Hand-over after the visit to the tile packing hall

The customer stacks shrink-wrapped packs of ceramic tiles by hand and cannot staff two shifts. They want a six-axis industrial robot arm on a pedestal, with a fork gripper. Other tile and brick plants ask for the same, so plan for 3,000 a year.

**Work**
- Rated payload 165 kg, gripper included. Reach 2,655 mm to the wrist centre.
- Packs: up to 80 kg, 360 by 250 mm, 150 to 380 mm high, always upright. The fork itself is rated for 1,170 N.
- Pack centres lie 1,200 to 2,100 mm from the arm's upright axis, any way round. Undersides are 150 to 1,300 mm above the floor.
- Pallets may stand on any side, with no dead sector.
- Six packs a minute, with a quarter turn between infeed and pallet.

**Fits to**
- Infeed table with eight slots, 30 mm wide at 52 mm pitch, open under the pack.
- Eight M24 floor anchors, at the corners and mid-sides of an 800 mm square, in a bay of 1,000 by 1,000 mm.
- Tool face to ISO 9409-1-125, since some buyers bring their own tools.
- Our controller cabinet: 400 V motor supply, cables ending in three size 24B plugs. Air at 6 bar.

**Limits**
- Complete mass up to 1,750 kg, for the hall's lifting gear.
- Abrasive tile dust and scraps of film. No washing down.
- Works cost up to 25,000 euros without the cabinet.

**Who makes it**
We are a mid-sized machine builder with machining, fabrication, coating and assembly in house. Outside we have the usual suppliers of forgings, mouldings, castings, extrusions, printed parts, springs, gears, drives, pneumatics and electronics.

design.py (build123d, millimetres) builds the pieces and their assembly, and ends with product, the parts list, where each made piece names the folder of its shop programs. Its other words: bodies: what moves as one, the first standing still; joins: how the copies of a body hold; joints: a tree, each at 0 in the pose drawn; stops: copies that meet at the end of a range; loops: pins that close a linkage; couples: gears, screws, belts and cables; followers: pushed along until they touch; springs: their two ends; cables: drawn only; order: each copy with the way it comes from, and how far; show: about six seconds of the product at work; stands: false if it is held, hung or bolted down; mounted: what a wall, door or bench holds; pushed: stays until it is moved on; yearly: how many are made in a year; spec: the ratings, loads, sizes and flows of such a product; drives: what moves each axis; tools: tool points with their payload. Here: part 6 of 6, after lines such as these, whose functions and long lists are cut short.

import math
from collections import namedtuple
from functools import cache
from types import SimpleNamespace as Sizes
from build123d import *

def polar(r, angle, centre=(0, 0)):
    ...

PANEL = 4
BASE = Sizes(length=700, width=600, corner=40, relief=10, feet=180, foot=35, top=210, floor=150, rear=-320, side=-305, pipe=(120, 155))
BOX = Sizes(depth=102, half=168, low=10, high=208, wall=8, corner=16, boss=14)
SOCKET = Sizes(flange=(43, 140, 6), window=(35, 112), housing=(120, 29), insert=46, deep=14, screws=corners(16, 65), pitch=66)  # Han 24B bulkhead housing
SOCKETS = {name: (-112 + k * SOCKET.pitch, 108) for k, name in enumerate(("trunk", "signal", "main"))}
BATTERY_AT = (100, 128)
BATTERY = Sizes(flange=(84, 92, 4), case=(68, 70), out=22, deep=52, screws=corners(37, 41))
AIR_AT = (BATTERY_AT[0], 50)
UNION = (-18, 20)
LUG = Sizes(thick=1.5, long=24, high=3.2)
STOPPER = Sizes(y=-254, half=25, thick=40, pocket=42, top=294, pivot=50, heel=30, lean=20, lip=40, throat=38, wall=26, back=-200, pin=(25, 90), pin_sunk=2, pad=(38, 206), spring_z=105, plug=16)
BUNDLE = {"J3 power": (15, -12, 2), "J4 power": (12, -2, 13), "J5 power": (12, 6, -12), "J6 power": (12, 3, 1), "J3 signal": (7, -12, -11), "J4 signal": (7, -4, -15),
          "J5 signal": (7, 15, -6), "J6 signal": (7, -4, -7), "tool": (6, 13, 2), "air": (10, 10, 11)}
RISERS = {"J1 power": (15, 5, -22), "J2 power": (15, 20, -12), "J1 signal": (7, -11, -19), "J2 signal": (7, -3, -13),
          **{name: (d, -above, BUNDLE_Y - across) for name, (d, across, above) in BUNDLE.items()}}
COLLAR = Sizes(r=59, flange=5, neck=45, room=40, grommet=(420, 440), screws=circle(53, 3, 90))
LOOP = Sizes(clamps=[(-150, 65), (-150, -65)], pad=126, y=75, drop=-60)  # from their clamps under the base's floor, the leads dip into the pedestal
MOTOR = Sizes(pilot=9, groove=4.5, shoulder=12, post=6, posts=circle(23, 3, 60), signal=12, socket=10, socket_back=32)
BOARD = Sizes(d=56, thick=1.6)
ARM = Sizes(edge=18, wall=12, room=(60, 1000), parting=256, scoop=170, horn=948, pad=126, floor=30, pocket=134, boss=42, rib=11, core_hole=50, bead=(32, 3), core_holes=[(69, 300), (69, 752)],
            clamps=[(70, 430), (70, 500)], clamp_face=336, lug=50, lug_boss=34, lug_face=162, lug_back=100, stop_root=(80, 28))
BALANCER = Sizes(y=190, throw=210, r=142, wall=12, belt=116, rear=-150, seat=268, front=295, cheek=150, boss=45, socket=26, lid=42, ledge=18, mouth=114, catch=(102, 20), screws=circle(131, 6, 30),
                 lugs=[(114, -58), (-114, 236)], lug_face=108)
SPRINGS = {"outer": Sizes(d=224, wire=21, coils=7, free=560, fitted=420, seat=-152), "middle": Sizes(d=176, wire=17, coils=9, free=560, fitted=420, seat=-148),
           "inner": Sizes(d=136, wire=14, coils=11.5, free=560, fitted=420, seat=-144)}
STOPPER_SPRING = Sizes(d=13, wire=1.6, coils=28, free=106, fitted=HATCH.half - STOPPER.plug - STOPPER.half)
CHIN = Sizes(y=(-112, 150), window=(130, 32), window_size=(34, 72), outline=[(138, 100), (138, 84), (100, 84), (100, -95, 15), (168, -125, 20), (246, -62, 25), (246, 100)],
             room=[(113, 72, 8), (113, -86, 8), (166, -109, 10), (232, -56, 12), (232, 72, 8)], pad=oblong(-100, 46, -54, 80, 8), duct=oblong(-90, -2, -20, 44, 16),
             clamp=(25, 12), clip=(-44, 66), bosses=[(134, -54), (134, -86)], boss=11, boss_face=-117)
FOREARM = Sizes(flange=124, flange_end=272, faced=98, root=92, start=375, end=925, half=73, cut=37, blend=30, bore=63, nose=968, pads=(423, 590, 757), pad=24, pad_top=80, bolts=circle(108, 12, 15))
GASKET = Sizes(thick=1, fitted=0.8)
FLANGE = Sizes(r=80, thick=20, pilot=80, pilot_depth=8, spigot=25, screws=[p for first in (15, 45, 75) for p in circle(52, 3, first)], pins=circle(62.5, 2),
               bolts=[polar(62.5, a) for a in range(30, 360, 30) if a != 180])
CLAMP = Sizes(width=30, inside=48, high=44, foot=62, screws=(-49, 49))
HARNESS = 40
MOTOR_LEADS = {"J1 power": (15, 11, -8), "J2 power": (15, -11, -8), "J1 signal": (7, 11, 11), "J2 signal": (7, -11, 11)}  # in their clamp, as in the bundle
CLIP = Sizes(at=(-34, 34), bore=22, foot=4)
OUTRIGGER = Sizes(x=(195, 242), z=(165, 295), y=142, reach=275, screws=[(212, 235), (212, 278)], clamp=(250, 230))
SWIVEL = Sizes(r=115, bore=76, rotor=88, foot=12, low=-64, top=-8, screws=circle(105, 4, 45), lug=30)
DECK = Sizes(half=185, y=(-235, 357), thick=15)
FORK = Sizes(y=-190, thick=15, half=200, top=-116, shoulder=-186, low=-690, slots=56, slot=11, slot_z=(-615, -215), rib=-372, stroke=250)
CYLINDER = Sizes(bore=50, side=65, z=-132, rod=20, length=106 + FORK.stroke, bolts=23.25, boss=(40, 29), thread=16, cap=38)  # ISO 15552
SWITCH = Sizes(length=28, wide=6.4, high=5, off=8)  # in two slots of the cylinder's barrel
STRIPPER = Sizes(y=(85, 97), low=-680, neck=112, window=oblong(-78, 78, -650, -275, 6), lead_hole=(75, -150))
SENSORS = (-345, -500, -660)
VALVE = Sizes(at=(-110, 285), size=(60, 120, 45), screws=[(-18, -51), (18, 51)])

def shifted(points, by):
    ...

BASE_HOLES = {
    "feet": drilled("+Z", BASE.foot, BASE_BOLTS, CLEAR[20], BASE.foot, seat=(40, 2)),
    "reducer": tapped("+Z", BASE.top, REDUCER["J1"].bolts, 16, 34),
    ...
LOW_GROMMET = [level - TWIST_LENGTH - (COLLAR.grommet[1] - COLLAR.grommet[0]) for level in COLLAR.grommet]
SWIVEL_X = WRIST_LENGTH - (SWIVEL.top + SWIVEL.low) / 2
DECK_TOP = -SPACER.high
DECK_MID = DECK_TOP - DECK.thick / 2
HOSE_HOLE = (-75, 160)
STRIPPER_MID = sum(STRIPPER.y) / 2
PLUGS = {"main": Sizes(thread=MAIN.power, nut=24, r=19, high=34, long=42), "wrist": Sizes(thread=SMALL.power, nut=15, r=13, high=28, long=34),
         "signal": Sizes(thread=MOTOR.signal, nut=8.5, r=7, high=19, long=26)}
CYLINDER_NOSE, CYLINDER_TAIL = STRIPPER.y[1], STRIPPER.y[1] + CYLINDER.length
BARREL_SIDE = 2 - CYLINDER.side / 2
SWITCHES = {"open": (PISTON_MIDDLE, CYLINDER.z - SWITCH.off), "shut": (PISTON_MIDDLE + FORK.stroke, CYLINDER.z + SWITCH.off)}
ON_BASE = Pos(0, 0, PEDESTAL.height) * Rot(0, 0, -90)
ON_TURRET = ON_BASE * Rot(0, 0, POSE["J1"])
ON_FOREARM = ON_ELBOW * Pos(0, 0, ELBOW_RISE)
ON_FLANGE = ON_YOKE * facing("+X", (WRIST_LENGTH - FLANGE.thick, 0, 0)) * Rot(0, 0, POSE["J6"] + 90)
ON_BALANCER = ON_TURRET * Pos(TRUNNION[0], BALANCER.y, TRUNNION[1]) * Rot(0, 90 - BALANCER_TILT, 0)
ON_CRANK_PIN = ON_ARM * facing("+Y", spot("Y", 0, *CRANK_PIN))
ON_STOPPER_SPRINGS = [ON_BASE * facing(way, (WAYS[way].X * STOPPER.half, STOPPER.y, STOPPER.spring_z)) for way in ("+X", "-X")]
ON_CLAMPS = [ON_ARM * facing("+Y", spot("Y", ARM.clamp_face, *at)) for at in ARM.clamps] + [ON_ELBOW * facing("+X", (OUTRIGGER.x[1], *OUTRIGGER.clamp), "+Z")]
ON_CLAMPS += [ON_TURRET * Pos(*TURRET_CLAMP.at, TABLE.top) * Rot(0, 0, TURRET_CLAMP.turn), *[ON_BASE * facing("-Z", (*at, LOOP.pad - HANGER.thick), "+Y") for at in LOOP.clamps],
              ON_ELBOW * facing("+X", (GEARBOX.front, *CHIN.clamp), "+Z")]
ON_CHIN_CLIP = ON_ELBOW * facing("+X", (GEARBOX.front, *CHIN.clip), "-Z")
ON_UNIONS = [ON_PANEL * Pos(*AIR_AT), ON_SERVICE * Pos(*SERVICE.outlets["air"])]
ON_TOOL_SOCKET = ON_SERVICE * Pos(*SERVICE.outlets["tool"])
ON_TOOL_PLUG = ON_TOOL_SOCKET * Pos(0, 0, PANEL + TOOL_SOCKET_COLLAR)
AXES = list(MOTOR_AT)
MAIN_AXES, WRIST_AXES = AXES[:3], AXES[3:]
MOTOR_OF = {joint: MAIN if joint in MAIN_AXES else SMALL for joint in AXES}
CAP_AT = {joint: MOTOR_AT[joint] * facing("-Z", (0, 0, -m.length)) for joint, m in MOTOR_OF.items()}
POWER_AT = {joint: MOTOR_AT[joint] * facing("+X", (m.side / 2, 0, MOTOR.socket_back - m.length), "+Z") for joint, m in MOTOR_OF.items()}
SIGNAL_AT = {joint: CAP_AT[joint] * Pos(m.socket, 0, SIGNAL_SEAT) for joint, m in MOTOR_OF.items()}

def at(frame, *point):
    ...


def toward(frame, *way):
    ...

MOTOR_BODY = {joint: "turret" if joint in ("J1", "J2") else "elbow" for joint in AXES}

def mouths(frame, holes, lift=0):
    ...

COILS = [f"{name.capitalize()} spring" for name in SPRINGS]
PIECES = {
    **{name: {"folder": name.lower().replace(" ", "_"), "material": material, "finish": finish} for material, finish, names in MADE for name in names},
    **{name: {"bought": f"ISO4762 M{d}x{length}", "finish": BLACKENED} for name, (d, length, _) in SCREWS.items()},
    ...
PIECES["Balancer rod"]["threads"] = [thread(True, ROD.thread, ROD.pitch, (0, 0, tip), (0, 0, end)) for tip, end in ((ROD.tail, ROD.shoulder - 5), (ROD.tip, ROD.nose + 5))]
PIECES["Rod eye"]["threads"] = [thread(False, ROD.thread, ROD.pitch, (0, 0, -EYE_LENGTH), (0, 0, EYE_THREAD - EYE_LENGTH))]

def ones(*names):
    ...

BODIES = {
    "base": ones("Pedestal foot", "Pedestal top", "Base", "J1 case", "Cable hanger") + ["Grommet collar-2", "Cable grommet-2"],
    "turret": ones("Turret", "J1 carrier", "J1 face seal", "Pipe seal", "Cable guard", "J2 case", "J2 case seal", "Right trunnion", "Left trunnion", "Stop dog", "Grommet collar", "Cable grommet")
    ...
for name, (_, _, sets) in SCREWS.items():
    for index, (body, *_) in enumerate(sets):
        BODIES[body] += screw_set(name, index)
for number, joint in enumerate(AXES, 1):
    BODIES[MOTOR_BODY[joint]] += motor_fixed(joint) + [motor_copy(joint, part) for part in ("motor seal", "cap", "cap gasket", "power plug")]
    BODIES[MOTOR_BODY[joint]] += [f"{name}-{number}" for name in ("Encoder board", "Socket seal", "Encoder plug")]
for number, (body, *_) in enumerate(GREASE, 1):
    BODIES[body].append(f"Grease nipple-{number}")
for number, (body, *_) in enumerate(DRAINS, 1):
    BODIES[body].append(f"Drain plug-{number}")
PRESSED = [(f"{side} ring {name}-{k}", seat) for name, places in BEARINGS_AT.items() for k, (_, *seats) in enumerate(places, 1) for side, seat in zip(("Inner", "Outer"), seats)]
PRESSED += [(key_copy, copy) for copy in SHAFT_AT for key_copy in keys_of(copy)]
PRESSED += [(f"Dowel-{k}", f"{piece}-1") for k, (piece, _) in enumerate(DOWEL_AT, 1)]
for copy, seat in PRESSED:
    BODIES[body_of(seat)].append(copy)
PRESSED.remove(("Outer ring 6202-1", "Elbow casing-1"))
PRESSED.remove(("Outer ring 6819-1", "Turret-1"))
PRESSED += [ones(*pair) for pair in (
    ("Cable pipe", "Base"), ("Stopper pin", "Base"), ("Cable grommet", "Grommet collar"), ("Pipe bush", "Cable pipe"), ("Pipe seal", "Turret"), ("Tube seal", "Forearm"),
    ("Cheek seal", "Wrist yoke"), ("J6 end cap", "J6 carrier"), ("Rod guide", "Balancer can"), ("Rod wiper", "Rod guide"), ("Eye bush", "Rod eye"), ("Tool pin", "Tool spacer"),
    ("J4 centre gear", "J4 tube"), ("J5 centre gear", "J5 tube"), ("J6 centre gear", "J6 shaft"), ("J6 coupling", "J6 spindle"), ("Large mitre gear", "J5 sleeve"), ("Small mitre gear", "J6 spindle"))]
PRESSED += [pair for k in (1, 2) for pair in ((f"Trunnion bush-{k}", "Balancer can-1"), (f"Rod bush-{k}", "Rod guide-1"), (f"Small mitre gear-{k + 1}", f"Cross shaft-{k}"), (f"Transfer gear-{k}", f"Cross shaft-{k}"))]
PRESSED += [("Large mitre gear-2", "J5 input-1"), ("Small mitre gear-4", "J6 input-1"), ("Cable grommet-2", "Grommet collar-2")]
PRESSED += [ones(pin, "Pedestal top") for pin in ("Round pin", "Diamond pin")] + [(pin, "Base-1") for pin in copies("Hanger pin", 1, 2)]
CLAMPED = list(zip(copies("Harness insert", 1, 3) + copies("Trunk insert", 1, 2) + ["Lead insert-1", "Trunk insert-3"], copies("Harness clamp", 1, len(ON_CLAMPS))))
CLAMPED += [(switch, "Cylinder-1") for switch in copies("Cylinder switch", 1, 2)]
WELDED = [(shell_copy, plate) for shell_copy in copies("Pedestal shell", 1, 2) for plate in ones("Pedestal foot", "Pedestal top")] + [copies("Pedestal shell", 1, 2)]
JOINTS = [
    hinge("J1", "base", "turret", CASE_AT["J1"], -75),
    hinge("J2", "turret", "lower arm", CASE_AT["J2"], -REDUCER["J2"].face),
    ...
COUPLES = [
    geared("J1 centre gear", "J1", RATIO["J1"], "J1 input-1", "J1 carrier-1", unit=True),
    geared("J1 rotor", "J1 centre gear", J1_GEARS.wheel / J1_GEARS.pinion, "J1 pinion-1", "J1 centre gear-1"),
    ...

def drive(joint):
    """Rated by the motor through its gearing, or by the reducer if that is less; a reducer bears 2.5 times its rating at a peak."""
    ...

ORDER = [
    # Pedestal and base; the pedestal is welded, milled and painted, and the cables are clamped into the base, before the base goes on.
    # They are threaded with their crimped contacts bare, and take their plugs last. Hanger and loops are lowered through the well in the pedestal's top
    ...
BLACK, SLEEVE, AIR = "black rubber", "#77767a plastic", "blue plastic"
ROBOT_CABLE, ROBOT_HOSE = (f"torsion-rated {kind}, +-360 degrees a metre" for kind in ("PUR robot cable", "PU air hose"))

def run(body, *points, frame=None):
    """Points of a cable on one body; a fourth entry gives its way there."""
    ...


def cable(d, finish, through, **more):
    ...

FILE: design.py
def lead(joint, kind, through):
    size = kind if kind == "signal" else "main" if joint in MAIN_AXES else "wrist"
    d, frame = (7, SIGNAL_AT[joint]) if kind == "signal" else (MOTOR_OF[joint].lead, POWER_AT[joint])
    return cable(d, BLACK, through + run(MOTOR_BODY[joint], (PLUGS[size].long, 0, PLUGS[size].high, "-X"), frame=frame), bought=ROBOT_CABLE)


def in_clamp(body, number, across=0, above=0):
    return run(body, *[(across, end * CLAMP.width / 2, CLAMP.high / 2 + above, "+Y") for end in (-1, 1)], frame=ON_CLAMPS[number - 1])


def riser(name):
    """From the back of the connector panel to a clamp, down into the pedestal, round a fixed loop into the hanger's grommet, and straight up the pipe to the turret's grommet.
    J1 twists the leads between these two grommets, whose holes lie in line with J1 at zero, the middle of its range.
    Each lead is marked for 8 mm of slack between them, which bows out in the open under the pipe; it is drawn straight"""
    _, x, y = RISERS[name]
    side, number, (_, *place) = (1, 5, BUNDLE[name]) if name in BUNDLE else (-1, 6, MOTOR_LEADS[name])
    middle, low = side * LOOP.y, LOW_GROMMET[0]
    return (run("base", (*INLETS[name], "+X")) + in_clamp("base", number, *place)
            + run("base", *[(x, 2 * middle - y, level, "-Z") for level in (LOOP.drop, low)], (x, middle, low - abs(middle - y), "-Y" if side > 0 else "+Y"))
            + run("base", *[(x, y, level, "+Z") for level in LOW_GROMMET]) + run("turret", *[(x, y, level, "+Z") for level in COLLAR.grommet]))


def sleeve_way():
    """A loop past J2, up the lower arm, and an arch over the elbow. The loop leaves the turret's clamp in a wide bend, with the slack that J2 takes at its longest.
    The arch hangs free from the middle of the arm and bows to the rear, so that J3 bends it gently"""
    return (run("turret", (180, 360, 410), (320, 320, 580)) + run("lower arm", (55, 375, 255), *[(x, HARNESS_Y, z, "+Z") for x, z in ARM.clamps], (60, 360, 605), (-25, 440, 925))
            + run("elbow", (35, 515, 30), (150, 515, 135), (230, 425, 200), (OUTRIGGER.x[1] + CLAMP.high / 2, *OUTRIGGER.clamp, "-Y"), (288, 145, 121, "-Z")))


def harness(name):
    """From the grommet over to the turret's clamp, and in the sleeve to the clamp on the elbow's chin; in the sleeve each lead lies on its centre line"""
    _, across, above = BUNDLE[name]
    arch = [point for frame in ARCH for point in run("turret", (across, 0, above, "+Y"), frame=frame)]
    return riser(name) + arch + in_clamp("turret", 4, across, above) + sleeve_way() + in_clamp("elbow", 7, across, above)


def chin_way(name, *window):
    """On into the front of the casing, and out of the window in its side."""
    _, across, above = BUNDLE[name]
    x, z = shifted([window], CHIN.window)[0]
    return harness(name) + run("elbow", (220, -42 - above, CHIN.clamp[1] + across, "-X"), (x, CHIN.y[0], z, "-Y"))


def tool_line():
    """Up the casing, along the forearm, over the wrist and loosely round the swivel to its stator, so that J6 takes none of its length. Of the 1,600 mm that hang free
    beyond the last clip, a whole turn of J4 with J5 at its end takes 1,220."""
    return (run("elbow", *[(x, *CLIP.at, "-X") for x in (10, -10)], frame=ON_CHIN_CLIP) + run("elbow", (292, -124, 215), (318, -88, 318))
            + run("elbow", *[(x, CLIP.at[0], FOREARM.pad_top + CLIP.at[1], "+X") for x in FOREARM.pads], (1000, -28, 152), frame=ON_FOREARM) + run("wrist", (-41, 0, 182), (83, 50, 95), (85, 60, -40))
            + run("yoke", (225, -25, 140), (SWIVEL_X + 10, -135, 0, "-Z"), (SWIVEL_X + 5, 0, -135, "+Y"), (SWIVEL_X, SWIVEL.r + 14, -SWIVEL.lug, "+Z")))


PANEL_X = BASE.rear - BOX.depth - PANEL - 2 * GASKET.fitted
# The height at which each lead leaves the back of its socket
CONTACTS = {"trunk": {"J4 power": 66, "J3 power": 100, "J6 power": 118, "J5 power": 134, "earth": 154}, "main": {"J2 power": 100, "J1 power": 122},
            "signal": {"J2 signal": 60, "J1 signal": 71, "tool": 82, "J6 signal": 106, "J3 signal": 116, "J4 signal": 128, "J5 signal": 144, "battery": 154}}
INLETS = {name: (PANEL_X + SOCKET.deep, -SOCKETS[socket][0], z) for socket, leads in CONTACTS.items() for name, z in leads.items()}
INLETS["air"] = (PANEL_X - UNION[0], -AIR_AT[0], AIR_AT[1])
ARCH = [ON_TURRET * Pos(*p) * Rot(dip, 0, 0) * Rot(0, twist, 0) for p, dip, twist in (((4, 84, 508), 0, -60), ((8, 168, 442), -62, -30), ((0, 255, 376), 0, 0))]
HARNESS_Y = ARM.clamp_face + CLAMP.high / 2
SWITCH_X = BARREL_SIDE + SWITCH.high / 2
VALVE_END, VALVE_Z = VALVE.size[1] / 2 - 18, DECK_TOP + 30

# The controller stands in its own cabinet, whose cables end at the three panel sockets. Its stop buttons open two
# contactors there: they cut the motor rail and the brake rail, and the six spring brakes close. Its breaker and fuses guard every rail.
#   Earth: from each power socket to its own housing and the panel, and by a 6 mm2 lead to the base.
#   Motors: 400 V three-phase, one channel of the servo amplifier each, with an earth core to each frame. J1 to J3: 26 A, 80 A peak, on 6 mm2,
#     100 A socket contacts and M40 plugs. J4 to J6: 11 A, 40 A peak, on 2.5 mm2, 40 A contacts and M23 plugs.
#     Each lead runs in one length to its motor's plug: J1 and J2 from the main socket, J3 to J6 from the trunk socket.
#   Brakes: 90 V DC, 0.4 A each, from the amplifier's brake outputs, on a pair in each power lead. A second pair leads the motor's thermal protector to its overheat input.
#   Encoders: 5 V, 0.1 A each, and an RS-485 pair to the amplifier's feedback inputs. Signal socket to the encoder plugs, by the same ways.
#   Backup: 6 V from the battery case, by the signal socket, to the turn counter of each encoder board alone: 0.1 mA in all.
#   Tool: 24 V, 1.5 A, from the robot I/O, by the signal socket, the tool socket on the elbow, the tool line and the swivel: two outputs to the valve, three inputs from the
#     sensors and two from the cylinder's switches. The arm lifts a pack only when the shut switch is on, and leaves the pallet only when the open one is.
#   Air: 6 bar from the panel's union to the one on the elbow, and by the tool line and the swivel to the valve.
CABLES = [
    lead("J1", "power", riser("J1 power") + run("turret", (45, -32, 497), (102, -68, 512))),
    lead("J2", "power", riser("J2 power") + run("turret", (52, -16, 520), (120, -62, 546), (205, -122, 549), (285, -160, 549))),
    lead("J1", "signal", riser("J1 signal") + run("turret", (15, -34, 570), (85, -62, 665), (128, -112, 680))),
    lead("J2", "signal", riser("J2 signal") + run("turret", (35, -12, 535), (112, -70, 565), (205, -160, 530), (275, -290, 510))),
    cable(4, BLACK, run("base", (PANEL_X + BATTERY.deep, -BATTERY_AT[0], BATTERY_AT[1], "+X"), (-345, -25, 146), (*INLETS["battery"], "-X"))),
    cable(5, "#8fb424 plastic", run("base", (*INLETS["earth"], "+X"), (BASE.rear - 35, 90, 166)) + run("base", (LUG.long, 0, LUG.high, "-X"), frame=mouths(ON_BASE, BASE_HOLES["earth"])[0])),
    # The harness: its sleeve, the leads of the four elbow motors, and the tool's lead and hose to the service plate
    cable(HARNESS, SLEEVE, in_clamp("turret", 4)[1:] + sleeve_way() + in_clamp("elbow", 7)[:1]),
    lead("J3", "power", harness("J3 power") + run("elbow", (274, -45, -55, "-Z"), (232, -40, -118), (150, -32, -148), (40, -45, -130))),
    lead("J3", "signal", harness("J3 signal") + run("elbow", (261, -58, -55, "-Z"), (226, -60, -112), (150, -70, -150), (60, -112, -160), (12, -178, -145))),
    lead("J4", "power", chin_way("J4 power", 8, -10) + run("elbow", (100, -152, 45), (78, -100, 76), (80, -25, 82), (84, 30, 135), (78, 60, 185))),
    lead("J4", "signal", chin_way("J4 signal", -8, -14) + run("elbow", (97, -138, 34), (62, -96, 84), (52, -36, 86), (22, 2, 108), (-35, 45, 150))),
    lead("J5", "power", chin_way("J5 power", -7, 10) + run("elbow", (116, -168, 100), (100, -168, 240))),
    lead("J5", "signal", chin_way("J5 signal", -4, 24) + run("elbow", (108, -146, 95), (60, -144, 205), (-15, -165, 245), (-50, -178, 278))),
    lead("J6", "power", chin_way("J6 power", 7, 5) + run("elbow", (122, -170, 70), (98, -176, 128))),
    lead("J6", "signal", chin_way("J6 signal", -1, -22) + run("elbow", (110, -168, 36), (40, -160, 102), (-25, -175, 116), (-52, -174, 146))),
    *[cable(BUNDLE[name][0], finish, harness(name) + run("elbow", turn_in) + run("elbow", (0, 0, PANEL + UNION[0], "+Z"), frame=outlet), bought=kind)
      for name, finish, kind, turn_in, outlet in (("air", AIR, ROBOT_HOSE, (228, -70, -8, "-X"), ON_UNIONS[1]), ("tool", BLACK, ROBOT_CABLE, (234, -50, 32), ON_TOOL_SOCKET))],

    # Inside each cap, from the socket to the board
    *[cable(2.5, BLACK, run(MOTOR_BODY[joint], (m.socket - MOTOR.signal / 2, 0, 5, "-X"), (BOARD.d / 2 - 1, 0, MOTOR.post + BOARD.thick + 1.5, "-X"), frame=CAP_AT[joint])) for joint, m in MOTOR_OF.items()],
    # The tool line's conduit, with the air hose and the 24 V lead from the service plate both on its centre line
    cable(20, BLACK, tool_line()),
    cable(8, AIR, run("elbow", (0, 0, PANEL + UNION[1], "+Z"), frame=ON_UNIONS[1]) + run("elbow", (235, -182, -20, "+X"), (280, -132, -12)) + tool_line()),
    cable(6, BLACK, run("elbow", (PLUGS["signal"].long, 0, PLUGS["signal"].high, "+X"), frame=ON_TOOL_PLUG) + run("elbow", (270, -116, 18)) + tool_line()),
    # From the swivel's rotor to the valve; air to both ends of the cylinder; and the sensors' leads, with a loop for the fork's stroke
    *[cable(d, finish, run("flange", (*polar(SWIVEL.r, angle), DECK_TOP + SWIVEL.foot / 2, "+Y"), (VALVE.at[0] + VALVE.size[0] / 2, VALVE.at[1] + off, VALVE_Z - 12, "-X")))
      for d, finish, angle, off in ((8, AIR, 94, 5), (6, BLACK, 86, 25))],
    cable(8, AIR, run("flange", (VALVE.at[0] + 20, VALVE.at[1] - VALVE_END, VALVE_Z, "-Y"), (HOSE_HOLE[0] + 8, HOSE_HOLE[1], DECK_MID, "-Z"), (-CYLINDER.side / 2, CYLINDER_NOSE + 25, CYLINDER.z, "+X"))),
    cable(8, AIR, run("flange", (VALVE.at[0] + 20, VALVE.at[1] + VALVE_END, VALVE_Z, "+Y"), (-80, DECK.y[1] + 55, DECK_MID), (-CYLINDER.side / 2, CYLINDER_TAIL - 20, CYLINDER.z, "+X"))),
    *[cable(3.5, BLACK, run("flange", (VALVE.at[0] - 6 * k, VALVE.at[1] - VALVE_END, VALVE_Z, "-Y"), (HOSE_HOLE[0] - 8, HOSE_HOLE[1] + 6 * k - 6, DECK_MID, "-Z"), (0, 165 + 5 * k, -180, "+X"),
                            (STRIPPER.lead_hole[0] + 5 * k - 5, STRIPPER_MID, STRIPPER.lead_hole[1], "-Y"))
            + run("fork", (170, -70 + 5 * k, -235), (FORK.half + 4, FORK.y + 35 + 5 * k, z + 45), (FORK.half + 30, FORK.y - FORK.thick / 2 + 11, z, "-Y"))) for k, z in enumerate(SENSORS)],
    # The leads of the cylinder's switches leave along their slots, and rise through the deck to the valve
    *[cable(3, BLACK, run("flange", *way, (HOSE_HOLE[0] + off, HOSE_HOLE[1] + 13, DECK_MID, "+Z"), (VALVE.at[0] + 8 + off, VALVE.at[1] - VALVE_END, VALVE_Z - 10, "+Y")))
      for off, way in ((-2, [(SWITCH_X, SWITCHES["open"][0] + SWITCH.length / 2, SWITCHES["open"][1], "+Y"), (-52, 186, SWITCHES["open"][1], "-X")]),
                       (3, [(SWITCH_X, y, SWITCHES["shut"][1], "-Y") for y in (SWITCHES["shut"][0] - SWITCH.length / 2, 250)] + [(-45, 205, SWITCHES["shut"][1])]))],
]

ARM_KG, PEDESTAL_KG, GRIPPER_KG = 1170, 305, 64
PAYLOAD_KG = 165
FORK_LOAD = 1170  # N, the fork's own rating; the heaviest pack is the payload less the gripper

product = {
    "name": "Six-axis industrial robot, 165 kg, with pedestal and fork gripper",
    "yearly": 3000,
    "pieces": PIECES,
    "bodies": BODIES,
    "joins": [[*pair, "press"] for pair in PRESSED] + [[*pair, "clamp"] for pair in CLAMPED] + [[*pair, "weld"] for pair in WELDED],
    "joints": JOINTS,
    "stops": [{"joint": "fork", "at": end, "between": ["Cylinder rod-1", "Cylinder-1"]} for end in (0, FORK.stroke)]
    + [{"joint": "stopper", "at": side * STOPPER.lean, "between": ["Stopper-1", "Base-1"]} for side in (-1, 1)],
    "followers": [{"joint": "stopper", "between": ["Stopper-1", "Stop dog-1"], "pushed": True}],
    "loops": [{"between": ["balancer rod", "lower arm"], "at": at(ON_CRANK_PIN, 0, 0, BALANCER.y), "axis": toward(ON_CRANK_PIN, 0, 0, 1)}],
    "couples": COUPLES,
    "springs": [{"copy": copy, "from": ["balancer rod", at(ON_BALANCER, 0, 0, s.seat)], "to": ["balancer", at(ON_BALANCER, 0, 0, s.seat + s.fitted)]} for copy, s in zip(ones(*COILS), SPRINGS.values())]
    + [{"copy": f"Stopper spring-{k}", "from": ["stopper", place.position], "to": ["base", at(place, 0, 0, STOPPER_SPRING.fitted)]} for k, place in enumerate(ON_STOPPER_SPRINGS, 1)],
    "drives": [drive(joint) for joint in AXES] + [{"joint": "fork", "by": ["Cylinder-1", "Cylinder rod-1"], "rated": 990, "peak": 1170, "speed": 400}],
    "tools": [{"on": "Tool flange-1", "at": at(ON_FLANGE, 0, 0, FLANGE.thick), "payload_kg": PAYLOAD_KG}],
    "cables": CABLES,
    "order": ORDER,
    "show": [
        {"move": {"J1": 25, "J2": 25, "J3": -20, "J5": 45, "J6": 25}, "seconds": 1.2},
        {"move": {"fork": FORK.stroke}, "seconds": 0.7},
        {"move": {"J1": -5, "J2": 10, "J3": -10, "J5": 20, "J6": -30}, "seconds": 0.8},
        {"move": {"J1": -50, "J2": 45, "J3": 5, "J5": 40, "J6": -140}, "seconds": 1.2},
        {"move": {"fork": 0}, "seconds": 0.7},
        {"move": {"J1": -25, "J2": 5, "J3": 5, "J4": 70, "J5": 50, "J6": -60}, "seconds": 1.1},
        {"move": dict.fromkeys(AXES, 0), "seconds": 1},
    ],
    "spec": {"grams": 1000 * (ARM_KG + PEDESTAL_KG + GRIPPER_KG), "mates": [["Tool flange-1", "PCD 125"]],
             "loads": [{"on": "Comb-1", "newtons": FORK_LOAD, "way": [0, 0, -1]}],
             # The inlet; from there the air runs in hoses and bought units
             "flows": [{"of": "air", "bar": 6, "in": at(ON_UNIONS[0], 0, 0, PANEL + UNION[1] - 2), "out": at(ON_UNIONS[0], 0, 0, PANEL + UNION[0] + 2), "bore": 6}]},
    "stands": False,
    "mounted": ["Pedestal foot-1"],  # by eight M24 floor anchors, which belong to the site
}
